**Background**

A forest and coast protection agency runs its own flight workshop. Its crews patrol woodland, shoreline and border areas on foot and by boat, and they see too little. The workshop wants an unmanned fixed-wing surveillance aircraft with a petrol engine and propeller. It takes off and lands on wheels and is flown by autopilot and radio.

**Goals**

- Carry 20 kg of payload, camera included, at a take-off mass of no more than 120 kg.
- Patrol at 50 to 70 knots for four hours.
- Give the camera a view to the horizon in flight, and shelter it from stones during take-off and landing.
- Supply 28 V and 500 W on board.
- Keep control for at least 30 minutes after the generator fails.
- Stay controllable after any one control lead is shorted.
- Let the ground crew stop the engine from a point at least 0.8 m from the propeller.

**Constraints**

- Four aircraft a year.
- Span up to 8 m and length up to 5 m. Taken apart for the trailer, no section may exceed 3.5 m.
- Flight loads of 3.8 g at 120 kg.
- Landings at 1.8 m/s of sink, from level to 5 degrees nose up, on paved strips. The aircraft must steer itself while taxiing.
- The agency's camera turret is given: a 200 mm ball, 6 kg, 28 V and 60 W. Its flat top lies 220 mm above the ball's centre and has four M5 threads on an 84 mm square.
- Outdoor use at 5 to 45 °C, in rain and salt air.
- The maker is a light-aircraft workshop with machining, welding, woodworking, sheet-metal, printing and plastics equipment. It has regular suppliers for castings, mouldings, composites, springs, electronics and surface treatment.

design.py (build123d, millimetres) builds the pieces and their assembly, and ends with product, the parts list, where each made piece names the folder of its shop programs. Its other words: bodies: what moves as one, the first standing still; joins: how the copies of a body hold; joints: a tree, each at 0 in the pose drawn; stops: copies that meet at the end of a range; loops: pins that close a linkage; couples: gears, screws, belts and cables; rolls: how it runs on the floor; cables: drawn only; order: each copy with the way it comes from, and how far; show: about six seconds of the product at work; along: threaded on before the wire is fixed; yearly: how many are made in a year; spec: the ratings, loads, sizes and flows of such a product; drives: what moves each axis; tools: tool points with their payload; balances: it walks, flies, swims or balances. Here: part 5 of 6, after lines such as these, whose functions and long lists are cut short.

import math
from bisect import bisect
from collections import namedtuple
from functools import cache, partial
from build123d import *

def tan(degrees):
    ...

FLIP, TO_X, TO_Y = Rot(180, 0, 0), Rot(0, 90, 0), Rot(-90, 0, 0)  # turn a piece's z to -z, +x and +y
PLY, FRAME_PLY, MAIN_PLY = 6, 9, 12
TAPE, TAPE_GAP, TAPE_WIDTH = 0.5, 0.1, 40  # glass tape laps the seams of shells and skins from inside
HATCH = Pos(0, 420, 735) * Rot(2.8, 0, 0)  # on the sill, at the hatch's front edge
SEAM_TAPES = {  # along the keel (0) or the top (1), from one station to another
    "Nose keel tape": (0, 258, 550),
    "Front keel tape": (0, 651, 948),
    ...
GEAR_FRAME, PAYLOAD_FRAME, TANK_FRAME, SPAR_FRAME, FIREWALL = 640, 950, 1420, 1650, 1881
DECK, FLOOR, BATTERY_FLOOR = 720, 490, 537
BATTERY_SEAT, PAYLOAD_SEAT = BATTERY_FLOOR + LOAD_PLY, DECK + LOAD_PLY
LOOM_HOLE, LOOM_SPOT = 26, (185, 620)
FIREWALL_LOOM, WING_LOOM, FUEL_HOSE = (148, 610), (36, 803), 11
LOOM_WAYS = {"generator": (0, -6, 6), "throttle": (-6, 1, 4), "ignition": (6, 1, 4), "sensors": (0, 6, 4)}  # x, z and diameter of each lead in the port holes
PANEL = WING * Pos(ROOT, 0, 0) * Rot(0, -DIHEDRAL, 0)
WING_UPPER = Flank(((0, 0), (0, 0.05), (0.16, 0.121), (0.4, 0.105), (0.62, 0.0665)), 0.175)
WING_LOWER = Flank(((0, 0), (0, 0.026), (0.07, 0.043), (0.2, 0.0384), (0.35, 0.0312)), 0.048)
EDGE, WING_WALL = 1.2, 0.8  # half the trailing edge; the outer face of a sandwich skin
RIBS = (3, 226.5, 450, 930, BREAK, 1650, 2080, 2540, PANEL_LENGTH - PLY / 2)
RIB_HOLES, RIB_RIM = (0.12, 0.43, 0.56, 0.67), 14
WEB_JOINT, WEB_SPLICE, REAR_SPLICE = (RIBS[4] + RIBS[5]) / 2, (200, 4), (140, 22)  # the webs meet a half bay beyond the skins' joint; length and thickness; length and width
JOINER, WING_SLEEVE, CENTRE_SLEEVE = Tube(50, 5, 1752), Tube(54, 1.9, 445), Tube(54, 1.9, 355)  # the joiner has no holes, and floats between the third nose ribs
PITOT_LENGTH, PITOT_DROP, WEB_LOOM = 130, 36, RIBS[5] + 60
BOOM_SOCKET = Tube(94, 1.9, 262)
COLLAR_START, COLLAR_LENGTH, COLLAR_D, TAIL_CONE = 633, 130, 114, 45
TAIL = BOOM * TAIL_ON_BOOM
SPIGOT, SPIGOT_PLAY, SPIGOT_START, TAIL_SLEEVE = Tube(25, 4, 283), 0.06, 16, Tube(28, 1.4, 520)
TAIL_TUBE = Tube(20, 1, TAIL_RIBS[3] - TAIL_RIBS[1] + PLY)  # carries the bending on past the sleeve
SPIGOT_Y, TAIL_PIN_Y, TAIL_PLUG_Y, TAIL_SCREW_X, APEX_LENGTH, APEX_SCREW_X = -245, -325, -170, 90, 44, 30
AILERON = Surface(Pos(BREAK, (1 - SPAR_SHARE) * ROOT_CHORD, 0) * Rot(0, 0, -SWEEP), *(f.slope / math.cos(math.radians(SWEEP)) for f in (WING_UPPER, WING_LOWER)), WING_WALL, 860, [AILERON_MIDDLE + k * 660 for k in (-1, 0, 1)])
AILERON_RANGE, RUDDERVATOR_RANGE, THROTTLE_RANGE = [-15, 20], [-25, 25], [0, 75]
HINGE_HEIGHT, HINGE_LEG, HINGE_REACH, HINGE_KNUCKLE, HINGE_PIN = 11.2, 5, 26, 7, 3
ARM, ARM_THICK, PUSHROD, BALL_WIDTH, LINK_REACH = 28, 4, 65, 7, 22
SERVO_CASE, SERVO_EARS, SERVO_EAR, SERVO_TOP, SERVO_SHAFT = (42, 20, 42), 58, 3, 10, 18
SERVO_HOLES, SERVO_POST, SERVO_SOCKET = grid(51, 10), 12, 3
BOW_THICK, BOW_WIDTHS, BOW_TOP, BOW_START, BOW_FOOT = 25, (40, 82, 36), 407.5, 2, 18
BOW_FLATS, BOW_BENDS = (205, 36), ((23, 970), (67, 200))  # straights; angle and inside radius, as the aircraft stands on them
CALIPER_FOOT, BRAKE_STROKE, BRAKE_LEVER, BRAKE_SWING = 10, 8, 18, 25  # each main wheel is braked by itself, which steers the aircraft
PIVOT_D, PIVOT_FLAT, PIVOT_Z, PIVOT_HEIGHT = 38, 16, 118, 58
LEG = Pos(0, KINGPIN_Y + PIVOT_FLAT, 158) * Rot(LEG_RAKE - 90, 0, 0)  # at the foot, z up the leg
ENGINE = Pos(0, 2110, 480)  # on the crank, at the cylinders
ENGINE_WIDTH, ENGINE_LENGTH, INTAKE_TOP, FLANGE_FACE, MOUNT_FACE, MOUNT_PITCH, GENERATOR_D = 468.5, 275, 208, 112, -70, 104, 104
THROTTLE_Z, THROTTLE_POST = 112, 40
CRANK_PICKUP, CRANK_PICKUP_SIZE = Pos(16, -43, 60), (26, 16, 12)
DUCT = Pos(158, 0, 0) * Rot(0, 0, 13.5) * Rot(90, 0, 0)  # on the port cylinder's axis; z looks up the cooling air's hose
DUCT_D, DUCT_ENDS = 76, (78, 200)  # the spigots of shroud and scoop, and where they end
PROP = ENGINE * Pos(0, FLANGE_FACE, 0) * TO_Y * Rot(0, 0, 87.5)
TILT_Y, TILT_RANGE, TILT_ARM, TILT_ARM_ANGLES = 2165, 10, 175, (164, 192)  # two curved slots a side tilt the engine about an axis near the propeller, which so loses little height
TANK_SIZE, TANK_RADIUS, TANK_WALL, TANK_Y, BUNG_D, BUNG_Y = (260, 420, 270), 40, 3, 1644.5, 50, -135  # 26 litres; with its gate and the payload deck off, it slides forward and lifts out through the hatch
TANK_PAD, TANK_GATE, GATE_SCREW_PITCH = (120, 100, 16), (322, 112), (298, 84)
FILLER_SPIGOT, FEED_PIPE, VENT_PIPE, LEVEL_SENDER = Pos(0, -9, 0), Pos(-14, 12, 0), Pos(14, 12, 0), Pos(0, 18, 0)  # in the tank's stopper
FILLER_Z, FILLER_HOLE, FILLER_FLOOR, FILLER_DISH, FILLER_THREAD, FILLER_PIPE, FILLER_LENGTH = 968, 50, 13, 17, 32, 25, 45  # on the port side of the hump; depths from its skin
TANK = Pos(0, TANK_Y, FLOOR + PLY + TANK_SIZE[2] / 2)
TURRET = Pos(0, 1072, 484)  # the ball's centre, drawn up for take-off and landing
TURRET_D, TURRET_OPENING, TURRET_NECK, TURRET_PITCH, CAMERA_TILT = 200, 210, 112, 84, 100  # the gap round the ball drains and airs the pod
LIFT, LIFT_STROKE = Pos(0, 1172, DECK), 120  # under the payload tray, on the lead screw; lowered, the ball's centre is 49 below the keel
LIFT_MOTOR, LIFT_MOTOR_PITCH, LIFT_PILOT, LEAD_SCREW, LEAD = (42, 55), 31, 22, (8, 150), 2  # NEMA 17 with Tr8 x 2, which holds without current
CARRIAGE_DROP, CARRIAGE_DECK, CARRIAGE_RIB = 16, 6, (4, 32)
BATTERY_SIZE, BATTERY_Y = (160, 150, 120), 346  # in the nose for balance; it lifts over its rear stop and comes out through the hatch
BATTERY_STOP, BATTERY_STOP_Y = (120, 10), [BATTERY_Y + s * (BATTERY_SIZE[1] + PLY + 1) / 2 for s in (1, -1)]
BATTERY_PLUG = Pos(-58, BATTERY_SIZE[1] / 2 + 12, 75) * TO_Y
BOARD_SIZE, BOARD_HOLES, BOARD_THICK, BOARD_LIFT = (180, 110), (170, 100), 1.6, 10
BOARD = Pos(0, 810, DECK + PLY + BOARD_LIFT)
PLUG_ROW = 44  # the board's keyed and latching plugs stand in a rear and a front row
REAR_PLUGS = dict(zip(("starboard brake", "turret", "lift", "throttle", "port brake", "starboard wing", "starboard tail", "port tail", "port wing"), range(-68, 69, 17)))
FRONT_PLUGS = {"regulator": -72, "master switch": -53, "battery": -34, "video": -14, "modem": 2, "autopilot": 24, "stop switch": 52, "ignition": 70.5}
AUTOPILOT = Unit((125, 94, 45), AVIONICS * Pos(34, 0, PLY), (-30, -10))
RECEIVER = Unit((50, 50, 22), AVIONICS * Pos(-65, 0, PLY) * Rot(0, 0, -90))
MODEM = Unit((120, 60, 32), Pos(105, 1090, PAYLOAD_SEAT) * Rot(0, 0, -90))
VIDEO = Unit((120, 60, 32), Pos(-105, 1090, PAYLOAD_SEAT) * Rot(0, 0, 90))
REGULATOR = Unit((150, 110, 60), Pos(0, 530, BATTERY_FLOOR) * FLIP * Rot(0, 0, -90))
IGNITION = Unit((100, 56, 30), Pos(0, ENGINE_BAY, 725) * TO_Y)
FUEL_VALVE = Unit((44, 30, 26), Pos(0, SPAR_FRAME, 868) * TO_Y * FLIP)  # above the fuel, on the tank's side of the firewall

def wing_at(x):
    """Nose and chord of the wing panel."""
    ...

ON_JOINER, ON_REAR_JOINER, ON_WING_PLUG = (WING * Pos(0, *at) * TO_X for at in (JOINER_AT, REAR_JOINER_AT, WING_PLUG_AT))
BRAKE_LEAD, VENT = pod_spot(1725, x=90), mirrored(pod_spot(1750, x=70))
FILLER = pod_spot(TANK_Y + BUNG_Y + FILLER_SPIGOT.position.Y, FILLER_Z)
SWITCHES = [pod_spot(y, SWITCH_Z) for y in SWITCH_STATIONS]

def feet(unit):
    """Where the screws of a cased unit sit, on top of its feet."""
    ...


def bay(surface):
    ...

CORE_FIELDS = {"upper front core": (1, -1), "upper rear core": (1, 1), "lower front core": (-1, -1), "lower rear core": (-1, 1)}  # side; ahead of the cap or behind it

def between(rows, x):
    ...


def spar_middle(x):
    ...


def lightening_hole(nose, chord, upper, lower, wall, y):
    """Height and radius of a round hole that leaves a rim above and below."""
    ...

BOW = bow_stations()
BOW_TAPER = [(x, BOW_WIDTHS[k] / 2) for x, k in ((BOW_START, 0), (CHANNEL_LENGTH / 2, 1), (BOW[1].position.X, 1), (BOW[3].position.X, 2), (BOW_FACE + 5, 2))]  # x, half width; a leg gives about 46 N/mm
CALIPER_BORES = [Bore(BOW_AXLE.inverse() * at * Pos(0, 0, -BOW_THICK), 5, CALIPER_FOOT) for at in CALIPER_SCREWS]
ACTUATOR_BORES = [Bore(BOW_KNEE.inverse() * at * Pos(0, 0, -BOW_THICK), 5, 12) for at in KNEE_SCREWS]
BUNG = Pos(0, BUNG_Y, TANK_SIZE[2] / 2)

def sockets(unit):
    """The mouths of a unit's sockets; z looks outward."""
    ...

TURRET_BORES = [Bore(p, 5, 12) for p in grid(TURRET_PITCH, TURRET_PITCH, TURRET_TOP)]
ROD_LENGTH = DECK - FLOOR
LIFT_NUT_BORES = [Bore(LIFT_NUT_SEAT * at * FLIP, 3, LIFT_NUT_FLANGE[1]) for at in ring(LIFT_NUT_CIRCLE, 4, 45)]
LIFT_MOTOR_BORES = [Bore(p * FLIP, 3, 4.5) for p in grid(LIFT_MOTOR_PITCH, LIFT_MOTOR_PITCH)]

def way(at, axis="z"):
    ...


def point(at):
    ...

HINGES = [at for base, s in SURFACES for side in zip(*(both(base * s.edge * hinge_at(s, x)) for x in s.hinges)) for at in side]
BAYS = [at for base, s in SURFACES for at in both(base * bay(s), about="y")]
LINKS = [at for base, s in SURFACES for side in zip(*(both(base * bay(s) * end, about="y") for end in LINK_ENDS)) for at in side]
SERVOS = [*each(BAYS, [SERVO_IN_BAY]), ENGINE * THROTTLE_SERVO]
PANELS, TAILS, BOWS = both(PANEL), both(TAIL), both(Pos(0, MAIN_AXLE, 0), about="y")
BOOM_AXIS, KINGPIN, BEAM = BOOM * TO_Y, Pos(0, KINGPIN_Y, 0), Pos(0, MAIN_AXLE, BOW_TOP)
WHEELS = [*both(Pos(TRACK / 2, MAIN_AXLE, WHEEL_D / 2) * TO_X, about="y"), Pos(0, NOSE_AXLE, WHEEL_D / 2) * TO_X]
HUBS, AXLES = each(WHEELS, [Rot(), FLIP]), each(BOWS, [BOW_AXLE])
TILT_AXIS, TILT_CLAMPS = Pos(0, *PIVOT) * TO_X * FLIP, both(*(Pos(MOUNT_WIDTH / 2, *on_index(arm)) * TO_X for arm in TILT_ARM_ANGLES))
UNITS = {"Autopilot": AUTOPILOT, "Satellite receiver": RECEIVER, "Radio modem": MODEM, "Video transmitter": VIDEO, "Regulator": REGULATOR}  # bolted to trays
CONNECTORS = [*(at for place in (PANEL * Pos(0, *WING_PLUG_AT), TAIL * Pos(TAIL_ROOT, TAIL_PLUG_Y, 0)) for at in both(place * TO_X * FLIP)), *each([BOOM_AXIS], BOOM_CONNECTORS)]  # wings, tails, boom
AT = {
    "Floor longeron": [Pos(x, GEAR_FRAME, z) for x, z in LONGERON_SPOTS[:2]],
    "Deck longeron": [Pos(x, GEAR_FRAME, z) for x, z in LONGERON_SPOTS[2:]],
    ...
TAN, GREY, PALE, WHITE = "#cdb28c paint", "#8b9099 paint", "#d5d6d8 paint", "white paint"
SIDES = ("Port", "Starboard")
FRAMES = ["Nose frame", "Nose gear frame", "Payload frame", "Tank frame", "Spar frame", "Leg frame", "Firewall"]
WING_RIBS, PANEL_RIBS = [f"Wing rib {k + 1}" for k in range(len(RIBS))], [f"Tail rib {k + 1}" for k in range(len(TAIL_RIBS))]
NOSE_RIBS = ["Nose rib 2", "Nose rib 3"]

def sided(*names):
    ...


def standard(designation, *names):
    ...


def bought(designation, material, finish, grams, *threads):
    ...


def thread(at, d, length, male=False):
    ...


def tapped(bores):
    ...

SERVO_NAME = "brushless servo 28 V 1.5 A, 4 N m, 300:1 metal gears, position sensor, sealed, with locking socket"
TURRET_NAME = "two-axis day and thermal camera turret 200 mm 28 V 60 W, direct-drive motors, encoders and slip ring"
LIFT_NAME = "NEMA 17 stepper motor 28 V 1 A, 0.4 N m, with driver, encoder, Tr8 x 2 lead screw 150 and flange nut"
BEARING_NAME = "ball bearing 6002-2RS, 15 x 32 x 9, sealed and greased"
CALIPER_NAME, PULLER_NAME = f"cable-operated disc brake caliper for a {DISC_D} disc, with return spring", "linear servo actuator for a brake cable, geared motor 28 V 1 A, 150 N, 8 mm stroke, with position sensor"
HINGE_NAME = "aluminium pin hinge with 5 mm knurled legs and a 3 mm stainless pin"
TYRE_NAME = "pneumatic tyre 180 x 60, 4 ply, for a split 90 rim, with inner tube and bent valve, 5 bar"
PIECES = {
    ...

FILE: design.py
    "Lead grommet": {**bought("rubber grommet for an 8 mm hole, 8 x 5, 2.5 mm panel", "rubber", "black rubber", 0.5), "flexible": True},

    "Vent grommet": {**bought("rubber grommet for a 10 mm hole, 10 x 7, 2.5 mm panel", "rubber NBR", "black rubber", 0.7), "flexible": True},
    "Firewall grommet": {**bought("fireproof silicone sealing plug for a 26 mm hole, 12.5 mm panel, pierced for four leads", "silicone", "#c8681e plastic", 10), "flexible": True},
    "Hose grommet": {**bought("fireproof silicone grommet for a 26 mm hole, 26 x 11, 12.5 mm panel", "silicone", "#c8681e plastic", 9), "flexible": True},
    "Tank pad": bought("self-adhesive foam pad 120 x 100 x 16, nitrile", "foam", "black foam", 20),
    "Tank strap": {**bought("webbing strap 25 x 1200 with cam buckle", "fabric", "black fabric", 60), "flexible": True},
    "Battery strap": {**bought("webbing strap 25 x 700 with cam buckle", "fabric", "black fabric", 35), "flexible": True},
    "Tyre": bought(TYRE_NAME, "rubber", "black rubber", 390),
    "Inner tube": bought(TYRE_NAME, "rubber", "black rubber", 90),
    "Brake caliper": bought(CALIPER_NAME, "aluminium", "black paint", 140, *tapped(CALIPER_BORES)),
    "Brake lever": bought(CALIPER_NAME, "steel", "zinc steel", 6.5),
    "Brake actuator": bought(PULLER_NAME, "aluminium", "#c8681e paint", 135, *tapped(ACTUATOR_BORES)),
    "Brake rod": bought(PULLER_NAME, "stainless steel", "stainless steel", 5),
    "Bearing inner ring": bought(BEARING_NAME, "steel", "steel", 10),
    "Bearing outer ring": bought(BEARING_NAME, "steel", "steel", 21),
    "Disc spacer": bought("aluminium spacer 5.3 x 10 x 30", "aluminium", "aluminium", 5),
    "Rod sleeve": bought("aluminium spacer 5.3 x 8 x 10", "aluminium", "aluminium", 0.8),
    "Kingpin bush": bought("flanged plain bush 20 x 23 x 16.5, flange 30, plastic", "acetal (POM)", "dark grey plastic", 3),
    "Guide bush": bought("flanged plain bush 12 x 14 x 12, flange 20, plastic", "acetal (POM)", "dark grey plastic", 1),
    "Thrust washer": bought("hardened and ground thrust washer 12.2 x 28 x 2, stainless", "stainless steel", "stainless steel", 8),
    "Disc spring": {**bought("disc spring DIN 2093 C, 25 x 12.2 x 0.7, 600 N", "stainless spring steel 301", "stainless steel", 2.05), "flexible": True},
    "Surface servo": bought(SERVO_NAME + ", with arm", "aluminium", "black paint", 150),
    "Servo arm": bought(SERVO_NAME + ", with arm", "aluminium", "aluminium", 12),
    "Rotary servo": bought(SERVO_NAME + ", hexagon shaft", "aluminium", "black paint", 150),
    "Servo shaft": bought(SERVO_NAME + ", hexagon shaft", "steel", "steel", 3, thread(Pos(0, 0, SERVO_SHAFT), 3, 8)),
    "Link ball": bought("ball link M4, 3 mm eye", "steel", "steel", 2),
    "Link body": bought("ball link M4, 3 mm eye", "aluminium", "black paint", 3, thread(Pos(LINK_REACH, 0, 0) * TO_X, 4, 12)),
    "Hinge fork": bought(HINGE_NAME, "aluminium", "aluminium", 2.5),
    "Hinge eye": bought(HINGE_NAME, "aluminium", "aluminium", 1.5),
    **dict.fromkeys(("Anchor nut", "Bay nut", "Gate nut"), bought("bonded anchor nut M4, flange 10", "stainless steel", "stainless steel", 2, thread(FLIP, 4, 6))),
    "Firewall nut": bought("bonded anchor nut M8, flange 22", "stainless steel", "stainless steel", 11, thread(FLIP, 8, 10)),
    **dict.fromkeys(("Boom washer", "Engine washer", "Propeller washer"), bought("wedge-locking washer pair M8, 8.7 x 13.5 x 2.5", "steel", "zinc steel", 1.5)),
    "Leg washer": bought("wedge-locking washer pair M10, 10.7 x 16.6 x 2.5", "steel", "zinc steel", 2.2),
    "Standoff": bought("hexagon standoff M3 x 10, female", "brass", "brass", 1.6, thread(FLIP, 3, BOARD_LIFT)),
    "Board post": bought("self-adhesive nylon board support 8 x 10", "PA6", "white plastic", 0.6),
    "Toggle switch": bought("sealed locking toggle switch M12, on-off, DPST, 20 A 28 V", "steel", "nickel", 28, thread(Pos(0, 0, 12), 12, 12, True)),
    "Switch nut": bought("panel nut M12 x 1", "brass", "nickel", 1.3, thread(FLIP, 12, 2.5)),
    "Panel connector": bought("blind-mate panel socket with funnel, keyed, 4 pins, 12 A", "aluminium", "nickel", 12),
    "Root plug": bought("blind-mate plug with floating nose, keyed, 4 pins, 12 A", "aluminium", "nickel", 16),
    "Pitot probe": bought("pitot-static probe with air data sensor 28 V 0.1 A", "aluminium", "aluminium", 90),
    "Battery": bought("LiFePO4 battery 25.6 V 15 Ah with protection board and thermistor", "ABS", "blue plastic", 4500),
    "Autopilot": bought("autopilot with inertial unit, three servo buses, engine inputs and two supply inputs joined by diodes 12 V 8 W", "aluminium", "black paint", 600),
    "Satellite receiver": bought("satellite receiver with patch aerial and compass 5 V 1 W", "ABS", "black plastic", 80),
    "Radio modem": bought("command radio modem with aerial 12 V 12 W", "aluminium", "aluminium", 380),
    "Video transmitter": bought("video transmitter with aerial 28 V 18 W", "aluminium", "aluminium", 420),
    "Regulator": bought("generator rectifier and regulator 28 V 500 W with battery charger", "aluminium", "aluminium", 1500),
    "Ignition unit": bought("twin capacitor-discharge ignition 12 V 1 A with Hall trigger input", "aluminium", "aluminium", 260),
    "Fuel valve": bought("solenoid fuel shut-off valve with filter, shut without current, 12 V 0.4 A", "aluminium", "black paint", 120),
    "Turret base": bought(TURRET_NAME, "aluminium", "dark grey paint", 1900, *tapped(TURRET_BORES)),
    "Turret yoke": bought(TURRET_NAME, "aluminium", PALE, 1500),
    "Turret ball": bought(TURRET_NAME, "aluminium", PALE, 2600),
    "Lift motor": bought(LIFT_NAME, "steel", "black paint", 340, *tapped(LIFT_MOTOR_BORES)),
    "Lead screw": bought(LIFT_NAME, "stainless steel", "stainless steel", 50),
    "Lift nut": bought(LIFT_NAME, "brass", "brass", 14, *tapped(LIFT_NUT_BORES)),
    # A screw in a metal thread with neither locknut nor wedge washer has a nylon locking patch, which its designation leaves out
    **standard("INSERT M4x6", "Threaded insert"),
    **standard("ROD M4x40", "Pushrod"),
    **standard("ISO2338 8x30", "Tail pin"),
    **standard("ISO2338 6x12", "Plug pin"),
    **standard("TAPPING 2.9x13", "Servo screw", "Firewall screw", "Valve screw"),
    **standard("TAPPING 2.9x16", "Horn screw"),
    **standard("TAPPING 2.9x19", "Tray screw"),
    **standard("ISO7380 M4x8", "Lug screw", "Guard screw"),
    **standard("ISO7380 M4x12", "Lid screw", "Nose cap screw"),
    **standard("ISO7380 M4x16", "Bay screw"),
    **standard("ISO4762 M3x6", "Board screw"),
    **standard("ISO4762 M3x10", "Standoff screw", "Throttle screw", "Lift nut screw"),
    **standard("ISO4762 M3x12", "Lift motor screw"),
    **standard("ISO4762 M3x20", "Link screw", "Unit screw"),
    **standard("ISO4762 M4x8", "Tail screw"),
    **standard("ISO4762 M4x10", "Damper screw"),
    **standard("ISO4762 M4x14", "Deck screw"),
    **standard("ISO4762 M4x25", "Gate screw"),
    **standard("ISO4762 M5x16", "Turret screw"),
    **standard("ISO4762 M5x20", "Rod screw"),
    **standard("ISO7380 M5x25", "Joiner screw"),
    **standard("ISO4762 M5x35", "Brake screw"),
    **standard("ISO4762 M5x40", "Nose hub bolt"),
    **standard("ISO4762 M5x45", "Apex screw"),
    **standard("ISO4762 M5x50", "Pinch bolt"),
    **standard("ISO4762 M5x75", "Main hub bolt"),
    **standard("ISO4762 M6x16", "Yoke bolt", "Kingpin screw"),
    **standard("ISO4762 M6x25", "Doubler bolt"),
    **standard("ISO4762 M6x35", "Socket screw"),
    **standard("ISO4762 M6x70", "Keel bolt"),
    **standard("ISO4762 M8x20", "Engine bolt"),
    **standard("ISO4762 M8x25", "Boom bolt", "Clamp bolt"),
    **standard("ISO4762 M8x35", "Rib bolt"),
    **standard("ISO4762 M8x150", "Propeller bolt"),
    **standard("ISO4017 M10x40", "Beam bolt"),
    **standard("ISO4017 M10x50", "Leg bolt"),
    **standard("ISO4017 M10x110", "Nose axle bolt"),
    **standard("ISO4017 M10x130", "Main axle bolt"),
    **standard("ISO4032 M4", "Pushrod nut"),
    **standard("ISO10511 M3", "Link nut", "Unit nut"),
    **standard("ISO7040 M5", "Hub nut", "Pinch nut"),
    **standard("ISO7040 M6", "Doubler nut", "Keel nut"),
    **standard("ISO7040 M8", "Mount nut", "Clamp nut"),
    **standard("ISO7040 M10", "Axle nut", "Beam nut"),
    **standard("ISO7089 M3", "Unit washer", "Lift nut washer"),
    **standard("ISO7089 M4", "Damper washer", "Gate washer"),
    **standard("ISO7089 M5", "Rod washer", "Turret washer"),
    **standard("ISO7089 M6", "Doubler washer", "Keel washer"),
    **standard("ISO7089 M8", "Rib washer", "Mount washer", "Clamp washer"),
    **standard("ISO7089 M10", "Axle washer", "Beam washer"),
}


# ======== Bodies, joins and joints

def copies(name, k=0, count=None):
    """The k-th lot of `count` copies of a piece; without a count, all of them."""
    count = count or len(AT[name])
    return [f"{name}-{k * count + i + 1}" for i in range(count)]


def nth(k, *names):
    return [f"{name}-{k + 1}" for name in names]


def one(*names):
    return nth(0, *names)


def joined(kind, firsts, seconds):
    return [[a, b, kind] for a in firsts for b in seconds]


def hinge(name, on, moves, at, limits=None, axis="z", **more):
    return {"name": name, "type": "hinge", "on": on, "moves": moves, "at": point(at), "axis": way(at, axis), **({"range": limits} if limits else {}), **more}


def slide(name, on, moves, at, stroke, **more):
    """It runs down the place's z."""
    return {**hinge(name, on, moves, at * FLIP, [0, stroke], **more), "type": "slide"}


def drive(joint, fixed, moving, rated, peak, speed):
    return {"joint": joint, "by": [fixed, moving], "rated": rated, "peak": peak, "speed": speed, "brake": False}


CONTROLS, WHEEL_NAMES = sided("aileron", "ruddervator"), ["port wheel", "starboard wheel", "nose wheel"]
SERVO_RATING = (4, 6, 150)  # N m rated and peak, degrees a second; arm and horn are of one length
BODIES = {
    "airframe": [],
    "engine": [*one("Engine cradle", "Engine", "Air filter", "Crank pickup", "Rotary servo"), *copies("Silencer", 0, 2), *copies("Cylinder shroud", 0, 2), *(c for name in ("Engine washer", "Engine bolt", "Throttle screw", "Clamp bolt", "Clamp washer", "Clamp nut") for c in copies(name))],
    "propeller": [*one("Crankshaft", "Propeller spacer", "Propeller", "Crush plate"), *copies("Propeller washer"), *copies("Propeller bolt")],
    "throttle": one("Servo shaft", "Throttle shaft"),
    "nose fork": [*one("Kingpin", "Nose fork", "Mudguard", "Thrust washer", "Kingpin cap", "Kingpin screw", "Nose axle", "Nose axle bolt"), *copies("Guard screw"), *copies("Disc spring"), *copies("Axle washer", 1, 2), *copies("Fork spacer", 0, 2), *copies("Bearing inner ring", 2, 2), *nth(2, "Bearing spacer", "Axle nut")],
    "lift screw": one("Lead screw"),
    "camera carriage": [*one("Lift carriage", "Lift nut", "Turret base"), *(c for name in ("Guide bush", "Lift nut washer", "Lift nut screw", "Turret washer", "Turret screw") for c in copies(name))],
    "camera yoke": one("Turret yoke"),
    "camera ball": one("Turret ball"),
}
JOINTS = [
    hinge("engine tilt", "airframe", "engine", TILT_AXIS, [0, TILT_RANGE], holds_by=one("Engine cradle", "Engine mount")),
    hinge("propeller", "engine", "propeller", PROP),
    hinge("throttle", "engine", "throttle", SERVOS[4], THROTTLE_RANGE),
    hinge("nose steering", "airframe", "nose fork", KINGPIN * Pos(0, 0, PIVOT_Z + PIVOT_HEIGHT / 2), holds_by=one("Thrust washer", "Kingpin bush")),  # a damped castor, which follows the brakes
    slide("camera lift", "airframe", "camera carriage", LIFT, LIFT_STROKE, holds_by=one("Lead screw", "Lift nut")),  # the screw locks itself
    hinge("lift screw", "airframe", "lift screw", LIFT),
    hinge("camera pan", "camera carriage", "camera yoke", TURRET * Pos(0, 0, TURRET_NECK)),
    hinge("camera tilt", "camera yoke", "camera ball", TURRET, [-CAMERA_TILT, CAMERA_TILT], "x"),  # from straight down; lowered, it sees the horizon all round
]
DRIVES = [
    drive("propeller", "Engine-1", "Crankshaft-1", 26, 28, 6500 * 6),
    drive("throttle", "Rotary servo-1", "Servo shaft-1", *SERVO_RATING),
    drive("camera lift", "Lift motor-1", "Lead screw-1", 150, 200, 20),
    drive("camera pan", "Turret base-1", "Turret yoke-1", 1, 2, 90),
    drive("camera tilt", "Turret yoke-1", "Turret ball-1", 1, 2, 90),
]
LOOPS = []
COUPLES = [{"follows": "lift screw", "drive": "camera lift", "ratio": 360 / LEAD, "between": one("Lead screw", "Lift nut"), "unit": True}]
STOPS = [
    *({"joint": "engine tilt", "at": at, "between": one("Clamp bolt", "Engine mount")} for at in (0, TILT_RANGE)),
    {"joint": "camera lift", "at": 0, "between": one("Guide bush", "Payload tray")},
    {"joint": "camera lift", "at": LIFT_STROKE, "between": ["Guide bush-2", "Rod foot-1"]},
]
for k, name in enumerate(("port brake", "starboard brake")):
    BODIES[f"{name} rod"], BODIES[f"{name} lever"] = nth(k, "Brake rod"), nth(k, "Brake lever")
    JOINTS += [slide(name, "airframe", f"{name} rod", AT["Brake rod"][k], BRAKE_STROKE), hinge(f"{name} lever", "airframe", f"{name} lever", AT["Brake lever"][k], [-BRAKE_SWING, 0])]
    COUPLES.append({"follows": f"{name} lever", "drive": name, "ratio": -BRAKE_SWING / BRAKE_STROKE, "cable": True})
    DRIVES.append(drive(name, *nth(k, "Brake actuator", "Brake rod"), 150, 200, 20))
for k, name in enumerate(CONTROLS):
    surface, (at_arm, at_horn) = name.lower(), LINKS[2 * k:2 * k + 2]
    BODIES[surface] = [*one(name), *copies("Hinge eye", k, 3), *nth(k, "Control horn"), *copies("Horn screw", k, 2), *nth(2 * k + 1, "Link ball", "Link screw", "Link nut")]
    BODIES[f"{surface} rod"] = [*copies("Link body", k, 2), *nth(k, "Pushrod"), *copies("Pushrod nut", k, 2)]
    BODIES[f"{surface} arm"] = [*nth(k, "Servo arm"), *nth(2 * k, "Link ball", "Link screw", "Link nut")]
    JOINTS += [
        hinge(surface, "airframe", surface, HINGES[3 * k + 1], AILERON_RANGE if k < 2 else RUDDERVATOR_RANGE, "x"),  # positive: trailing edge up
        hinge(f"{surface} rod", surface, f"{surface} rod", at_horn),  # a ball link at each end, which works in one plane
        hinge(f"{surface} arm", "airframe", f"{surface} arm", SERVOS[k]),
    ]
    LOOPS.append({"between": [f"{surface} rod", f"{surface} arm"], "at": point(at_arm), "axis": way(at_arm)})
    DRIVES.append(drive(surface, *nth(k, "Surface servo", "Servo arm"), *SERVO_RATING))
for k, name in enumerate(WHEEL_NAMES):
    brake = [*copies("Main hub bolt", k, 3), *copies("Disc spacer", k, 3), *nth(k, "Brake disc")] if k < 2 else copies("Nose hub bolt")
    BODIES[name] = [*nth(k, "Tyre", "Inner tube", "Hub ring"), *copies("Hub half", k, 2), *copies("Bearing outer ring", k, 2), *copies("Hub nut", k, 3), *brake]
    JOINTS.append(hinge(name, "airframe" if k < 2 else "nose fork", name, WHEELS[k]))

JOINS = [
    *joined("glue", one(*sided("shell")), one(*FRAMES)),
    *joined("glue", one("Port shell"), one("Starboard shell")),
    *joined("glue", one(*SEAM_TAPES), one(*sided("shell"))),
    *joined("glue", one("Filler dish"), one("Port shell")),
    *joined("glue", copies("Floor longeron"), one(*FRAMES[1:], "Tank floor")),
    *joined("glue", copies("Deck longeron"), one(*FRAMES[1:])),
    *joined("glue", one("Battery tray"), one(*FRAMES[:2])),
    *joined("glue", copies("Battery stop"), one("Battery tray")),
    *joined("glue", one("Hatch seal"), one(*sided("shell"))),
    *joined("glue", copies("Firewall nut"), one("Firewall")),
    *joined("glue", copies("Board post"), one("Power tray")),
    *joined("glue", one("Gear beam"), one("Nut bar", "Leg doubler", "Firewall doubler")),
    *joined("glue", [*one("Firewall doubler"), *copies("Gear bush", 0, 2)], one("Firewall")),
    *joined("glue", [*one("Leg doubler"), *copies("Gear bush", 1, 2)], one("Leg frame")),
    *joined("glue", copies("Keel plate"), one(*FRAMES[1:3])),
    *joined("glue", [*one("Firewall shield", "Boom socket", "Tank stop"), *copies("Frame bush", 0, 2)], one("Firewall")),
    *joined("glue", copies("Frame bush", 1, 2), one("Spar frame")),
    *joined("glue", one("Cowl lug"), one("Firewall shield")),
    *joined("glue", copies("Gate nut"), one("Tank frame")),
    *([foot, longeron, "glue"] for foot, longeron in zip(copies("Rod foot"), copies("Floor longeron"))),
    *joined("glue", copies("Root plug", 2, 2), one("Socket cap")),
    *joined("glue", copies("Panel connector", 2, 2), one("Boom plug")),
    *joined("glue", one("Boom socket"), one("Spar frame", "Socket cap")),
    *(join for boom_ring, wall in zip(copies("Boom ring", 0, 2), one("Spar frame", "Firewall")) for join in joined("glue", [boom_ring], [wall, *one("Boom socket")])),
    *joined("glue", copies("Plug pin"), one("Boom plug")),
    *joined("glue", copies("Centre rib"), one("Rear joiner", "Spar frame", "Firewall")),
    *([rib, sleeve, "glue"] for rib, sleeve in zip(copies("Centre rib"), copies("Centre sleeve"))),
    *joined("glue", one("Boom"), [*one("Boom plug", "Boom collar", "Apex fitting", "Tail cone"), *copies("Tail root")]),
    *joined("press", copies("Threaded insert", 0, 4), one("Nose cap")),  # knurled inserts, melted in
    *joined("press", copies("Threaded insert", 2, 2), one("Cowl lug")),
    *joined("press", copies("Kingpin bush"), one("Pivot housing")),
    *joined("press", copies("Guide bush"), one("Lift carriage")),
    *joined("clamp", one("Nose leg"), copies("Leg block")),
    *joined("press", one("Fuel clunk"), one("Tank stopper")),
    *joined("press", one("Firewall grommet"), one("Firewall")),
    *joined("press", one("Tank stopper"), one("Fuel tank")),  # its own screw swells it in the hole
    *([pad, wall, "glue"] for pad, wall in zip(copies("Tank pad"), one("Tank stop", "Tank gate"))),
    *([f"Bearing outer ring-{k + 1}", f"Hub half-{k + 1}", "press"] for k in range(len(HUBS))),
    *([f"Tyre-{k // 2 + 1}", f"Hub half-{k + 1}", "press"] for k in range(len(HUBS))),
    *joined("weld", one("Nose leg"), one("Pivot housing")),
    *joined("weld", one("Nose fork"), one("Kingpin")),
    *joined("tie", copies("Tank strap"), one("Fuel tank")),  # the straps are drawn tight by cam buckles
    *joined("tie", one("Battery strap"), one("Battery", "Battery tray")),
    *(join for k in range(len(BAYS)) for join in joined("glue", copies("Bay nut", k, 4), nth(k, "Bay frame"))),
    *([f"Control horn-{k + 1}", f"{name}-1", "glue"] for k, name in enumerate(CONTROLS)),
    *joined("glue", one("Pitot probe"), one("Wing rib 6")),
]
for k, side in enumerate(SIDES):
    shell, fairings = one(f"{side} shell"), one(f"{side} front fairing", f"{side} rear fairing")
    inner, outer = [*nth(k, "Inner upper skin"), *one(f"{side} inner lower skin")], one(f"{side} outer upper skin", f"{side} outer lower skin")
    tail_skins = one(f"{side} upper tail skin", f"{side} lower tail skin")
    cores = one(*(f"{side} {field}" for field in CORE_FIELDS))
    caps, ribs, tail_ribs = nth(k, "Upper spar cap", "Lower spar cap"), nth(k, *WING_RIBS), nth(k, *PANEL_RIBS)
    JOINS += [
        *joined("glue", shell, one(f"{side} hatch lip", f"{side} cowl lip", f"{side} air scoop", f"{side} root seal")),
        *joined("glue", fairings[:1], nth(k, "Centre sleeve")),
        *joined("glue", copies("Anchor nut")[:8][4 * k:4 * k + 4], one(f"{side} hatch lip")),
        *joined("glue", copies("Anchor nut")[8:][3 * k:3 * k + 3], one(f"{side} cowl lip")),
        *([*two, "glue"] for two in (fairings, inner, outer, tail_skins, *zip(inner + outer, caps + caps))),
        *joined("glue", one(f"{side} heat mat"), one(f"{side} cowl")),
        *joined("glue", inner, [ribs[0], ribs[4], *nth(k, *NOSE_RIBS, "Rear spar", "Edge filler"), *one(f"{side} nose tape")]),
        *joined("glue", outer, [ribs[4], ribs[-1], *nth(k, "Aileron spar"), *one(f"{side} nose tape")]),
        *joined("glue", cores[:2], [inner[0], outer[0]]),
        *joined("glue", cores[2:], [inner[1], outer[1]]),
        *joined("glue", cores[::2], [*nth(k, *NOSE_RIBS), *ribs[3:-1]]),
        *joined("glue", cores[1::2], ribs[1:-1]),
        *joined("glue", caps, [*nth(k, "Spar root", "Inner spar web", "Outer spar web"), *copies("Web splice", k, 2), ribs[0], *ribs[3:]]),
        *joined("glue", copies("Web splice", k, 2), nth(k, "Inner spar web", "Outer spar web")),
        *joined("glue", nth(k, "Rear splice"), [ribs[4], *nth(k, "Rear spar", "Aileron spar")]),
        *joined("glue", nth(k, "Spar root"), [*ribs[1:3], *nth(k, *NOSE_RIBS, "Inner spar web", "Web doubler")]),
        *joined("glue", nth(k, "Inner spar web"), [*ribs[3:5], *nth(k, "Web doubler")]),
        *joined("glue", nth(k, "Outer spar web"), ribs[5:]),
        *joined("glue", nth(k, "Wing sleeve"), [ribs[0], *nth(k, NOSE_RIBS[0], "Inner yoke", "Outer yoke")]),
        *([*two, "glue"] for two in zip(nth(k, "Inner yoke", "Outer yoke"), nth(k, WING_RIBS[0], NOSE_RIBS[1]))),
        *joined("glue", nth(k, "Rear sleeve"), ribs[:2]),
        *joined("glue", nth(k, "Panel connector"), ribs[:1]),  # the socket also has a nut behind the rib
        *joined("glue", nth(k, "Root plug"), fairings[1:]),
        *joined("glue", nth(k + 2, "Root plug"), nth(k, "Tail root")),
        *joined("glue", one(f"{side} wing tip"), ribs[-1:]),
        *joined("glue", nth(k, "Bay frame"), outer[1:]),
        *joined("glue", copies("Hinge fork", k, 3), nth(k, "Aileron spar")),
        *joined("glue", copies("Hinge eye", k, 3), one(f"{side} aileron")),
        *joined("glue", tail_skins, [*tail_ribs, *nth(k, "Tail spar", "Tail nose tape")]),
        *joined("glue", nth(k, "Tail sleeve"), tail_ribs[:3]),
        *joined("glue", nth(k, "Tail tube"), tail_ribs[1:4]),
        *joined("glue", nth(k + 2, "Panel connector"), tail_ribs[:1]),
        *joined("glue", nth(k, "Tail tip"), tail_ribs[-1:]),
        *joined("glue", nth(k, "Tail pin"), nth(k, "Tail root")),
        *joined("glue", nth(k + 2, "Bay frame"), tail_skins[1:]),
        *joined("glue", copies("Hinge fork", k + 2, 3), nth(k, "Tail spar")),
        *joined("glue", copies("Hinge eye", k + 2, 3), one(f"{side} ruddervator")),
    ]


# ======== Order of assembly

ABOVE, BELOW, AHEAD, BEHIND, PORT, STARBOARD = [0, 0, 1], [0, 0, -1], [0, -1, 0], [0, 1, 0], [1, 0, 0], [-1, 0, 0]


def against(direction):
    return [-v for v in direction]


def put(names, direction=None, travel=None):
    return {"put": names, **({"from": direction, "travel": travel} if direction else {})}


def fasten(name, travel, k=0, count=None):
    """Each copy comes down its own axis; those that come the same way share a step."""
    steps = {}
    for copy in copies(name, k, count):
        steps.setdefault(tuple(way(AT[name][int(copy.rsplit("-")[-1]) - 1])), []).append(copy)
    return [put(names, list(direction), travel) for direction, names in steps.items()]


def built(name, steps, direction, travel):
    return [{"group": name, "steps": steps}, put([f"@{name}"], direction, travel)]


def unit_steps(name):
    out, before = way(UNITS[name].at), list(UNITS)[:list(UNITS).index(name)]
    first = sum(len(feet(UNITS[other])) for other in before)
    lot = lambda piece: copies(piece)[first:first + len(feet(UNITS[name]))]
    return [put(one(name), out, 80), put(lot("Unit screw"), out, 25), put(lot("Unit washer"), against(out), 15), put(lot("Unit nut"), against(out), 15)]


def control_steps(k):
    """Hinges, surface, horn, servo on its hatch, and the pushrod between them."""
    name, aft, below = CONTROLS[k], way(HINGES[3 * k], "y"), against(way(BAYS[k]))
    along = way(AT["Pushrod"][k])
    rod = [put(nth(2 * k, "Link body", "Link ball")), put(nth(k, "Pushrod"), along, 15), put(copies("Pushrod nut", k, 2), along, 35), put(nth(2 * k + 1, "Link body", "Link ball"), along, 15)]
    servo = [put(nth(k, "Servo hatch")), put(nth(k, "Surface servo", "Servo arm"), way(BAYS[k]), 50), *fasten("Servo screw", 15, k, 4)]
    return [
        *(put(nth(i, "Hinge fork", "Hinge eye"), aft, 30) for i in range(3 * k, 3 * k + 3)),
        put(one(name), aft, 130), put(nth(k, "Control horn"), below, 10), *fasten("Horn screw", 20, k, 2),
        put(nth(k, "Bay gasket"), below, 10), *built(f"{name} servo", servo, below, 40), *fasten("Bay screw", 20, k, 4),
        *built(f"{name} pushrod", rod, below, 20), *fasten("Link screw", 25, k, 2), *fasten("Link nut", 8, k, 2),
    ]


def wing_steps(k):
    side, up, aft, inboard = SIDES[k], way(PANELS[k]), way(PANELS[k], "y"), against(way(AT["Wing sleeve"][k]))
    cores = one(*(f"{side} {field}" for field in CORE_FIELDS))
    upper_skin = [put(nth(k, "Inner upper skin")), put(cores[:2], against(up), 60), put(one(f"{side} outer upper skin"), up, 60)]
    root = [put(nth(k, "Spar root")), put(nth(k, "Inner yoke", "Outer yoke", "Web doubler"), against(aft), 30), *fasten("Yoke bolt", 20, k, 6), put(nth(k, "Inner spar web"), against(aft), 30), put(nth(k, *NOSE_RIBS), against(aft), 30)]
    return [
        put(nth(k, "Lower spar cap")), put(one(f"{side} inner lower skin"), against(up), 40), put(one(f"{side} outer lower skin"), against(up), 40),
        put([*one(f"{side} nose tape"), *cores[2:]], up, 60), *built(f"{side} spar root", root, up, 100), put(nth(k, "Outer spar web"), up, 80), put(copies("Web splice", k, 2), up, 80),
        put(nth(k, *WING_RIBS), up, 100), put(nth(k, "Rear splice"), against(way(AT["Rear splice"][k], "x")), REAR_SPLICE[0]), put([*nth(k, "Rear spar", "Aileron spar", "Bay frame")], up, 80), put(nth(k, "Edge filler"), up, 40),
        *fasten("Bay nut", 12, k, 4), put(nth(k, "Upper spar cap"), up, 80),
        put(nth(k, "Wing sleeve", "Rear sleeve"), inboard, WING_SLEEVE.length + 10), *fasten("Panel connector", 35, k, 1),
        *([put(one("Pitot probe"), against(up), 30)] if k == 0 else []),
        *built(f"{side} upper skin", upper_skin, up, 100), *control_steps(k), put(one(f"{side} wing tip"), against(inboard), 30),
    ]


def tail_steps(k):
    side, up, outboard = SIDES[k], way(TAILS[k]), way(AT["Tail sleeve"][k])
    return [
        put(one(f"{side} lower tail skin")), put(nth(k, "Tail nose tape"), up, 40), put(nth(k, *PANEL_RIBS[:-1]), up, 60), put(nth(k, "Tail tube"), outboard, TAIL_TUBE.length + 10), put(nth(k, PANEL_RIBS[-1]), up, 60),
        put([*nth(k, "Tail spar"), *nth(k + 2, "Bay frame")], up, 60), *fasten("Bay nut", 12, k + 2, 4),
        put(nth(k, "Tail sleeve"), against(outboard), TAIL_SLEEVE.length + 10), *fasten("Panel connector", 35, k + 2, 1),
        put(one(f"{side} upper tail skin"), up, 60), put(nth(k, "Tail tip"), outboard, 30), *control_steps(k + 2),
    ]


def wheel_steps(k):
    out, rings = way(WHEELS[k]), lambda i: nth(i, "Bearing inner ring", "Bearing outer ring")
    disc = [*fasten("Disc spacer", 15, k, 3), *fasten("Brake disc", 10, k, 1), *fasten("Main hub bolt", 80, k, 3)] if k < 2 else fasten("Nose hub bolt", 45)
    return [
        put(nth(2 * k + 1, "Hub half")), put(rings(2 * k + 1), against(out), 25), put(nth(k, "Tyre", "Inner tube"), out, 60), put(nth(k, "Bearing spacer", "Hub ring"), out, 45),
        put(nth(2 * k, "Hub half"), out, 35), put(rings(2 * k), out, 25), *disc, *fasten("Hub nut", 15, k, 3),
    ]


def main_wheel_steps(k):
    out = way(WHEELS[k])
    return [
        put(nth(k, "Main axle"), out, 20), *built(WHEEL_NAMES[k], wheel_steps(k), out, 90), *fasten("Axle cap", 15, k, 1), *fasten("Main axle bolt", 135, k, 1), *fasten("Axle washer", 25, k, 1), *fasten("Axle nut", 25, k, 1),
        put(nth(k, "Brake caliper", "Brake lever"), ABOVE, 70), put(nth(k, "Brake actuator", "Brake rod"), way(AT["Brake actuator"][k]), 20), *fasten("Brake screw", 38, k, 4),
    ]


def shell_steps(k):
    side, inboard = SIDES[k], (STARBOARD, PORT)[k]
    nuts = [*fasten("Anchor nut", 12)[:8][4 * k:4 * k + 4], *fasten("Anchor nut", 12)[8:][3 * k:3 * k + 3]]
    switches = [step for i in range(2) for step in (put(nth(i, "Toggle switch"), against(way(SWITCHES[i])), 40), *fasten("Switch nut", 35, i, 1))]
    filler = [put(one("Filler dish"), against(way(FILLER)), 20), put(one("Fuel filler"), way(FILLER), FILLER_LENGTH + 5), *fasten("Filler nut", 35)]
    fittings = [*switches, *filler, put(one(*SEAM_TAPES), inboard, TAPE_WIDTH)] if k == 0 else [put(one("Vent grommet"), way(VENT), 10)]
    return [put(one(f"{side} shell")), put(one(f"{side} hatch lip", f"{side} cowl lip"), inboard, 300), *nuts, *fittings, *fasten("Lead grommet", 10, k, 1)]


def doubler_bolts(k):
    return [*fasten("Doubler bolt", 30, k, 4), *fasten("Doubler washer", 15, k, 4), *fasten("Doubler nut", 15, k, 4)]


def beam_bolts(k):
    return [*fasten("Beam washer", 10, k, 2), *fasten("Beam bolt", 45, k, 2), *fasten("Beam nut", 20, k, 2)]


def root_plug(k):
    return put(nth(k, "Root plug"), against(way(CONNECTORS[k])), 35)


UP_THE_LEG, ALONG_THE_BOOM = way(LEG), way(BOOM_AXIS)
MAIN_GEAR = [put(one("Gear beam")), put(one("Nut bar"), ABOVE, 50), put(copies("Main leg", 0, 2), BELOW, 30), put(one("Clamp plate"), BELOW, 30), *fasten("Leg washer", 10), *fasten("Leg bolt", 55), *main_wheel_steps(0), *main_wheel_steps(1)]
NOSE_WHEEL = [*wheel_steps(2), put(one("Nose axle"), PORT, 70), put(nth(0, "Fork spacer"), PORT, 25), put(nth(1, "Fork spacer"), STARBOARD, 25)]
NOSE_FORK = [put(one("Kingpin")), put(one("Nose fork"), BEHIND, 20), *built("nose wheel", NOSE_WHEEL, BEHIND, 120), put(one("Mudguard"), BEHIND, 150), *fasten("Guard screw", 12), *fasten("Axle washer", 10, 1, 2), *fasten("Nose axle bolt", 115), *fasten("Axle nut", 20, 2, 1)]
NOSE_GEAR = [
    put(one("Nose leg")), put(one("Pivot housing"), AHEAD, 20), *fasten("Kingpin bush", 20), put(one("Leg block"), UP_THE_LEG, 280), put(nth(1, "Leg block"), UP_THE_LEG, 50),
    put(one("Keel plate"), PORT, 30), put(nth(1, "Keel plate"), STARBOARD, 30), *fasten("Keel washer", 10), *fasten("Keel bolt", 75), *fasten("Keel nut", 15), *fasten("Pinch bolt", 55), *fasten("Pinch nut", 15),
    *built("nose fork", NOSE_FORK, BELOW, 90), *(put([name], ABOVE, 20) for name in (*one("Thrust washer"), *copies("Disc spring"), *one("Kingpin cap"))), *fasten("Kingpin screw", 20),
]
POWER_DECK = [put(one("Power tray")), *fasten("Standoff", 10), *fasten("Standoff screw", 12), *fasten("Board post", 10), put(one("Power board"), ABOVE, 20), *fasten("Board screw", 10)]
PAYLOAD_DECK = [
    put(one("Payload tray")), *unit_steps("Radio modem"), *unit_steps("Video transmitter"), *fasten("Damper", 10), *fasten("Damper washer", 10, 0, 4), *fasten("Deck screw", 16),
    *built("avionics", [put(one("Avionics tray")), *unit_steps("Autopilot"), *unit_steps("Satellite receiver")], ABOVE, 30), *fasten("Damper washer", 10, 1, 4), *fasten("Damper screw", 12),
    put(one("Lift motor", "Lead screw", "Lift nut"), ABOVE, LEAD_SCREW[1] + 10), *fasten("Lift motor screw", 14), put(copies("Lift rod", 0, 2), BELOW, 20), *fasten("Rod sleeve", 10), *fasten("Rod washer", 10), *fasten("Rod screw", 25),
    *built("carriage", [put(one("Lift carriage")), *fasten("Guide bush", 15)], BELOW, ROD_LENGTH + 10), *fasten("Lift nut washer", 10), *fasten("Lift nut screw", 12),
    put(one("Turret base", "Turret yoke", "Turret ball"), BELOW, 330), *fasten("Turret washer", 25), *fasten("Turret screw", 25),
]
FUEL_TANK = [put(one("Fuel tank")), put(one("Tank stopper"), ABOVE, TANK_SIZE[2]), {"put": one("Fuel clunk"), "in_place": "threaded"}]
POWER_PLANT = [
    put([*one("Engine", "Air filter", "Crank pickup", "Crankshaft", "Throttle shaft"), *copies("Silencer", 0, 2), *copies("Cylinder shroud", 0, 2)]), put(one("Rotary servo", "Servo shaft"), PORT, 40), *fasten("Throttle screw", 12),
    put(one("Engine cradle"), AHEAD, 110), *fasten("Engine washer", 10), *fasten("Engine bolt", 25),
]
TAIL_BOOM = [
    put(one("Boom")), put(one("Boom plug"), against(ALONG_THE_BOOM), 30), *fasten("Plug pin", 15), *fasten("Panel connector", 35, 2, 2), put(one("Boom collar"), against(ALONG_THE_BOOM), COLLAR_START + COLLAR_LENGTH + 10), put(one("Apex fitting"), ALONG_THE_BOOM, 290),
    *fasten("Tail spigot", 45), *fasten("Apex screw", 280), put(one("Tail cone"), ALONG_THE_BOOM, 25),
    *(put(nth(k, "Tail root"), way(AT["Tail spigot"][k]), SPIGOT.length) for k in range(2)), *fasten("Tail pin", 20), root_plug(2), root_plug(3),
]
LEG_FRAME_STEPS = [put(one("Leg frame")), put(one("Leg doubler"), BEHIND, 10), *fasten("Gear bush", 20, 1, 2), *doubler_bolts(2)]
SPAR_FRAME_STEPS = [put(one("Spar frame")), put(one("Boom ring"), BEHIND, 10), put(copies("Cap spacer"), AHEAD, 10), put(one("Socket cap"), AHEAD, 10), *fasten("Socket screw", 40)]
FRAME_RUN = FIREWALL - GEAR_FRAME
BATTERY_WAY_OUT = [[0, 0, BATTERY_STOP[1] + 1], [0, GEAR_FRAME - BATTERY_Y - BATTERY_PLUG.position.Y - 4, 0], [0, 0, 320]]
UP_AND_OUT = [0, 0, 560]
TANK_WAY_OUT = [[0, -TANK_SIZE[1] - 10, 0], UP_AND_OUT]
GATE_SWING = {"at": [TANK_GATE[0] / 2, TANK_FRAME - FRAME_PLY, TANK.position.Z], "axis": ABOVE, "angle": 45}  # turned aslant, the gate passes between the longerons
ORDER = [
    put(one("Firewall")), put(one("Firewall shield"), BEHIND, 10), *fasten("Frame bush", 20, 0, 2), *fasten("Gear bush", 20, 0, 2), *fasten("Firewall nut", 10), put(one("Firewall grommet", "Hose grommet"), BEHIND, 20),
    put([*nth(1, "Boom ring"), *one("Firewall doubler")], AHEAD, 20), *doubler_bolts(0), *doubler_bolts(1),
    *fasten("Isolator", 30), put(one("Ignition unit"), BEHIND, 20), *fasten("Firewall screw", 15), put(one("Tank stop"), AHEAD, 20), *fasten("Tank pad", 20, 0, 1),
    put(one("Cowl lug"), BEHIND, 20), *fasten("Threaded insert", 10, 2, 2),
    put(copies("Centre rib"), AHEAD, 20), *fasten("Rib washer", 10, 0, 2), *fasten("Rib bolt", 40, 0, 2),
    *built("main gear", MAIN_GEAR, AHEAD, 100), *beam_bolts(0), *built("leg frame", LEG_FRAME_STEPS, AHEAD, 20), *beam_bolts(1),
    put(copies("Floor longeron") + copies("Deck longeron"), AHEAD, 120),
    *built("spar frame", SPAR_FRAME_STEPS, AHEAD, FRAME_RUN), *fasten("Frame bush", 20, 1, 2), *fasten("Rib washer", 10, 1, 2), *fasten("Rib bolt", 40, 1, 2), put(one("Fuel valve"), AHEAD, 20), *fasten("Valve screw", 15),
    put(one("Boom socket"), ALONG_THE_BOOM, BOOM_SOCKET.length + 10), put(copies("Root plug", 2, 2), against(ALONG_THE_BOOM), 35), *fasten("Centre sleeve", 200), put(one("Rear joiner"), PORT, 760),
    put(one("Tank floor"), AHEAD, 250),
    *built("tank frame", [put(one("Tank frame")), *fasten("Gate nut", 10)], AHEAD, FRAME_RUN), put(one("Payload frame"), AHEAD, FRAME_RUN), *fasten("Rod foot", 20),
    *built("nose gear", NOSE_GEAR, AHEAD, 330), put(one("Nose gear frame"), AHEAD, 520),
    *built("battery deck", [put(one("Battery tray")), *fasten("Battery stop", 10), *unit_steps("Regulator")], AHEAD, 20), put(one("Nose frame"), AHEAD, 20),
    *built("nose cap", [put(one("Nose cap")), *fasten("Threaded insert", 10, 0, 4)], AHEAD, 20), *fasten("Nose cap screw", 15),
    *built("power deck", POWER_DECK, ABOVE, 100), *fasten("Tray screw", 22, 0, 4),
    *built("port shell", shell_steps(0), PORT, 700), *built("starboard shell", shell_steps(1), STARBOARD, 700),
    *(put(one(f"{side} {name}"), outboard, 700) for side, outboard in zip(SIDES, (PORT, STARBOARD)) for name in ("root seal", "front fairing", "rear fairing", "air scoop")),
    root_plug(0), root_plug(1), {"group": "tank", "steps": FUEL_TANK}, {"put": ["@tank"], "path": TANK_WAY_OUT}, {"put": copies("Tank strap"), "in_place": "tied"},
    {"group": "tank gate", "steps": [put(one("Tank gate")), *fasten("Tank pad", 20, 1, 1)]}, {"put": ["@tank gate"], "turn": GATE_SWING, "path": [[-40, 0, 0], UP_AND_OUT]},
    *({"put": copies(name, k, 2), "path": [[0, -30, 0], [inboard, 0, 0], UP_AND_OUT]} for name in ("Gate washer", "Gate screw") for k, inboard in enumerate((-40, 40))),
    *built("payload deck", PAYLOAD_DECK, ABOVE, 650), *fasten("Tray screw", 22, 1, 4),
    put(one("Engine mount"), BEHIND, 400), *fasten("Mount washer", 25), *fasten("Mount nut", 25), *built("power plant", POWER_PLANT, BEHIND, 350),
    *fasten("Clamp washer", 10), *fasten("Clamp bolt", 28), *fasten("Clamp nut", 18),
    *(step for side, outboard in zip(SIDES, (PORT, STARBOARD)) for step in built(f"{side} cowl", [put(one(f"{side} cowl")), put(one(f"{side} heat mat"), against(outboard), 250)], outboard, 300)),
    *fasten("Lid screw", 15)[8:], *fasten("Lug screw", 12),
    *built("tail boom", TAIL_BOOM, ALONG_THE_BOOM, COLLAR_START + 20), *fasten("Boom washer", 10), *fasten("Boom bolt", 30),
    *(step for k, side in enumerate(SIDES) for step in built(f"{side} tail", tail_steps(k), way(AT["Tail sleeve"][k]), SPIGOT.length)), *fasten("Tail screw", 25),
    put(one("Wing joiner"), PORT, JOINER.length),
    *(step for k, side in enumerate(SIDES) for step in built(f"{side} wing", wing_steps(k), way(AT["Wing sleeve"][k]), WING_SLEEVE.length)), *fasten("Joiner screw", 55),
    put(one("Propeller spacer"), BEHIND, 60), put(one("Propeller"), BEHIND, 30), put(one("Crush plate"), BEHIND, 20), *fasten("Propeller washer", 10), *fasten("Propeller bolt", 155),
    put(one("Hatch seal"), way(HATCH), 300), {"put": one("Battery"), "path": BATTERY_WAY_OUT}, {"put": one("Battery strap"), "in_place": "tied"},
    put(one("Hatch"), way(HATCH), 300), *fasten("Lid screw", 15)[:8],
]


# ======== Cables and hoses. The ties that hold them to frames, trays and legs, and the hose clips, are left out

def cable(d, finish, *corners, first="airframe", last="airframe", carried=1):
    """A cable through its corners, each rounded to four diameters; its ends, and the last corners that are carried, may lie on other bodies."""
    spots = [c.position if isinstance(c, Location) else Vector(c) for c in corners]
    runs = [b - a for a, b in zip(spots, spots[1:])]
    through = [(first, spots[0], runs[0])]
    for k, (corner, before, after) in enumerate(zip(spots[1:], runs, runs[1:])):
        room = min(before.length * (0.95 if k == 0 else 0.49), after.length * (0.95 if k == len(runs) - 2 else 0.49))
        lead = min(max(4 * d * tan(before.get_angle(after) / 2), 2 * d), room)
        body = last if k >= len(runs) - 1 - carried else first if k == 0 and carried else "airframe"
        through += [(body, corner - before.normalized() * lead, before), (body, corner + after.normalized() * lead, after)]
    through.append((last, spots[-1], runs[-1]))
    return {"d": d, "finish": finish, "through": [[body, [round(v, 2) for v in at], [round(v, 4) for v in run.normalized()]] for body, at, run in through]}


def lead(d, *corners, **ends):
    return cable(d, "black rubber", *corners, **ends)


def out_of(at, reach=22):
    return [at, at * Pos(0, 0, reach)]


def into(at, reach=22):
    return out_of(at, reach)[::-1]

def plug(name, dx=0):
    """Up from one of the board's plugs; leads of the front row pass over those of the rear row, and leads that cross lie in layers."""
    x, y, rise = (REAR_PLUGS[name], PLUG_ROW, 38) if name in REAR_PLUGS else (FRONT_PLUGS[name], -PLUG_ROW, 62)
    layer = {"master switch": 2, "stop switch": 1, "port wing": 1, "starboard wing": 2, "port tail": 2, "starboard tail": 2, "throttle": -1, "turret": -1, "lift": 1}.get(name, 0)
    return out_of(BOARD * Pos(x + dx, y, BOARD_THICK), rise + 8 * layer)


def socket(unit, k):
    return unit.at * sockets(unit)[k]


def servo_lead(k):
    return SERVOS[k] * Pos(0, 0, SERVO_TOP - SERVO_CASE[2] - SERVO_SOCKET) * FLIP


def on_side(k, *corners):
    spots = [c.position if isinstance(c, Location) else Vector(c) for c in corners]
    return [Vector((1, -1)[k] * p.X, p.Y, p.Z) for p in spots]


def through_frame(hole, y, dx=0, dz=0):
    return [(hole[0] + dx, y + reach, hole[1] + dz) for reach in (-25, MAIN_PLY + 22)]


def to_engine_bay(name):
    """Aft beside the tank, through the spar frame, the leg frame and the firewall's plug."""
    dx, dz, _ = LOOM_WAYS[name]
    return [*through_frame(LOOM_SPOT, SPAR_FRAME, dx, dz), *through_frame(FIREWALL_LOOM, FIREWALL, dx, dz)]


def beside_tank(x, z):
    """Aft over the trays, then down past the deck longeron."""
    return [(x, 1000, z), (x, 1440, z), (x + 45, 1500, z - 30)]


def through_ribs(count, dz):
    """Along the panel, through the holes behind the spar."""
    sections = [(x, *wing_at(x + PLY / 2)) for x in RIBS[1:count + 1]]
    return [PANEL * Pos(x, y, lightening_hole(nose, chord, WING_UPPER, WING_LOWER, WING_WALL, y)[0] + dz) for x, nose, chord in sections for y in [nose + RIB_HOLES[1] * chord]]


def connector(k, end):
    """Where the lead leaves a root plug (1) or the socket that it mates with (-1)."""
    return CONNECTORS[k] * (Pos(0, 0, 28) if end > 0 else Pos(0, 0, -26) * FLIP)


def on_stopper(spot, z):
    return TANK * BUNG * spot * Pos(0, 0, z)


def on_leg(share, y, z):
    """A place along the port leg's long bend, y from its middle line and z from its middle face."""
    angle, radius = BOW_BENDS[0]
    return BOWS[0] * BOW[1] * Pos(0, 0, -radius - BOW_THICK / 2) * Rot(0, angle * share, 0) * Pos(0, y, radius + BOW_THICK / 2 + z)


def rolling_loop(x, y, to):
    """Up from the payload tray and down onto the turret's base: slack for the lift's stroke."""
    top = DECK + LIFT_STROKE + 50
    return [(x, y, DECK + 20), (x, y, top), (*to, top), (*to, DECK - CARRIAGE_DROP)]


ALONG_LEG = [on_leg(k / 6, -between(BOW_TAPER, on_leg(k / 6, 0, 0).position.X) - 3, 0) for k in range(6)]
WING_PLUG, PICKUP_TOP = ON_WING_PLUG.position, ENGINE * CRANK_PICKUP * Pos(0, 0, CRANK_PICKUP_SIZE[2])
AILERON_LOOP = [PANEL * bay(AILERON) * Pos(*at) for at in ((-150, -22, 13), (-130, 28, 12), (-104, 28, 12), (-104, -28, 13), (-78, -28, 13), (-78, 0, HINGE_HEIGHT))]
TAIL_LOOP = [TAIL * Pos(x, TAIL_PLUG_Y + y, z) for x, y, z in ((124, 0, 5), (124, -52, 6), (90, -52, -3), (90, 4, -7))]

# Supply: the generator's regulator (28 V, 18 A) and the battery (25.6 V, 15 Ah, through the master switch) feed the board's bus, each by a 20 A fuse.
# Each 28 V outlet has a fuse of its own: 3 A for each aileron (the port one with the pitot's sensor), ruddervator and throttle servo, 1.5 A peak, and 4 A for the turret, 2.2 A;
#   2 A for each brake puller and the lift motor, 1 A, and for the video transmitter, 0.65 A. Each unit holds its own driver and position sensor.
# The autopilot has three two-wire buses: the port surfaces, the starboard surfaces, and throttle, brakes, lift and turret. Each has its own lead to the board, and the first two leads also bring the autopilot's two supplies. One shorted lead leaves an aileron and a ruddervator.
# Four 12 V converters of 3 A, each with a 2 A fuse: two for the autopilot, 0.7 A (it gives 5 V to the satellite receiver, the level sender and its half of the crank pickup); modem 1 A; ignition 1 A and fuel valve 0.4 A.
# The crank pickup triggers the ignition by one lead, and gives the autopilot speed and head temperatures by another.
# Ignition and valve hang on the stop switch and on a relay that the autopilot holds shut: the switch, a command or a dead autopilot cuts spark and fuel. The servos stay alive, for the glide.
# Plugs latch, and only those that may be swapped without harm are alike. The plugs at the roots of wings, tail panels and boom mate as these are pushed home.
CABLES = [
    lead(6, *out_of(ENGINE * Pos(0, MOUNT_FACE - 70, GENERATOR_D / 2), 70), (96, 2020, 612), (140, 1990, 604), *to_engine_bay("generator")[::-1], (196, 1460, 600), (196, 1385, 590), (150, 1390, 462), (-150, 1390, 462), (-165, 1300, 580), (-160, 930, 590), (-135, 625, 570), *into(socket(REGULATOR, 5), 60), first="engine"),
    lead(6, *out_of(socket(REGULATOR, 0), 50), (-117, 480, 600), (-85, 705, 650), (-78, 705, 795), *plug("regulator")[::-1]),
    lead(6, *out_of(Pos(0, BATTERY_Y, BATTERY_SEAT) * BATTERY_PLUG, 272), (-42, 705, 795), *plug("battery")[::-1]),
    *(lead(5, *out_of(at * Pos(0, 0, -28) * FLIP, 38), (x + 10, at.position.Y - 30, 800), (x - 30, 1000, 814), *plug(name)[::-1]) for at, name, x in zip(AT["Toggle switch"], ("master switch", "stop switch"), (150, 166))),
    *(lead(4, *plug("autopilot", dx), (x, 1190, 800), *into(socket(AUTOPILOT, k), 30)) for dx, x, k in ((-6, 8, 5), (0, 17, 1), (6, 26, 6))),  # one for each bus
    lead(4, *out_of(socket(RECEIVER, 1)), (-124, 1215, 765), *into(socket(AUTOPILOT, 0), 28)),
    lead(4, *plug("modem"), (2, 930, 800), (14, 990, 765), *into(socket(MODEM, 3))),
    lead(4, *out_of(socket(MODEM, 0), 18), (45, 1170, 750), *into(socket(AUTOPILOT, 2))),
    lead(4, *plug("video"), (-14, 880, 800), (-40, 930, 790), (-50, 990, 760), *into(socket(VIDEO, 0), 18)),
    lead(5, *plug("turret"), (-30, 940, 750), *rolling_loop(-20, 1005, (-12, TURRET.position.Y - 15)), last="camera carriage", carried=2),
    lead(4, socket(VIDEO, 3), *rolling_loop(-38, socket(VIDEO, 3).position.Y, (-12, TURRET.position.Y + 12)), last="camera carriage", carried=2),
    lead(4, *plug("lift"), (0, 990, 783), (4, 1110, 770), *into(LIFT * Pos(0, -LIFT_MOTOR[0] / 2, LIFT_MOTOR[1] - 6) * TO_Y * FLIP)),
    lead(4, *plug("throttle"), *beside_tank(132, 768), *to_engine_bay("throttle"), (130, 2005, 626), (90, 2070, 598), *into(servo_lead(4), 15), last="engine"),
    lead(4, *plug("ignition", 2.5), *beside_tank(142, 786), *to_engine_bay("ignition"), (135, 1915, 700), (100, 1900, 790), (34, 1899, 790), *into(socket(IGNITION, 2), 25)),
    lead(4, *plug("ignition", -2.5), (100, 1000, 800), (100, 1440, 820), (40, 1610, 822), *into(socket(FUEL_VALVE, 0), 20)),
    lead(4, *out_of(PICKUP_TOP * Pos(-6, 0, 0), 30), (-10, 1990, 700), (-10, 1945, 795), *into(socket(IGNITION, 1), 30), first="engine"),
    lead(4, *out_of(PICKUP_TOP * Pos(6, 0, 0), 30), (70, 2010, 640), (140, 1980, 632), *to_engine_bay("sensors")[::-1], *beside_tank(140, 794)[:0:-1], (125, 1210, 785), *into(socket(AUTOPILOT, 3), 40), first="engine"),
    lead(4, *out_of(on_stopper(LEVEL_SENDER, 12), 18), (30, 1560, 796), (75, 1520, 790), (112, 1400, 775), (112, 1226, 771), *into(socket(AUTOPILOT, 4), 20)),
    cable(FILLER_PIPE + 6, "black rubber", *out_of(on_stopper(FILLER_SPIGOT, 26), 112), FILLER * Pos(0, 0, -FILLER_LENGTH)),
    cable(FUEL_HOSE, "black rubber", *out_of(on_stopper(FEED_PIPE, 18), 84), FUEL_VALVE.at * Pos(-12, 0, FUEL_VALVE.size[2])),
    cable(FUEL_HOSE, "#c8681e plastic", *out_of(FUEL_VALVE.at * Pos(-FUEL_VALVE.size[0] / 2, 0, 16) * TO_X * FLIP, 70), *on_side(1, (178, 1560, 770), (185, 1560, 625), *through_frame(LOOM_SPOT, SPAR_FRAME, 0, 5)[1:], *through_frame(FIREWALL_LOOM, FIREWALL), (128, 2018, 620)), *into(ENGINE * Pos(-10, -SERVO_EARS / 2 - 1, THROTTLE_Z) * TO_Y * FLIP, 55), last="engine"),  # in a fire sleeve
    cable(7, "clear", *out_of(on_stopper(VENT_PIPE, 18), 40), (20, 1580, 830), *on_side(1, (70, 1580, 830), (172, 1520, 760), (182, 1520, 615), *through_frame(LOOM_SPOT, SPAR_FRAME, -4, -6), (150, 1745, 580), (150, 1750, 462)), *out_of(VENT * Pos(0, 0, -40), 85), *on_side(1, *(on_leg(k / 6, -20, -BOW_THICK / 2 - 5) for k in range(5)))),  # the tank's vent ends under the leg, behind the air inlets and wide of the engine
    *(cable(DUCT_D + 4, "black rubber", *on_side(k, *(ENGINE * DUCT * Pos(0, 0, z) for z in DUCT_ENDS[::-1])), last="engine") for k in range(2)),  # all the cooling air goes from the scoops to the shrouds
    lead(4, *out_of(connector(0, -1)), *through_ribs(5, 5), *(PANEL * Pos(WEB_LOOM, y, spar_middle(WEB_LOOM)) for y in (60, -60)), *into(AT["Pitot probe"][0] * Pos(0, 0, 15), 25)),
]
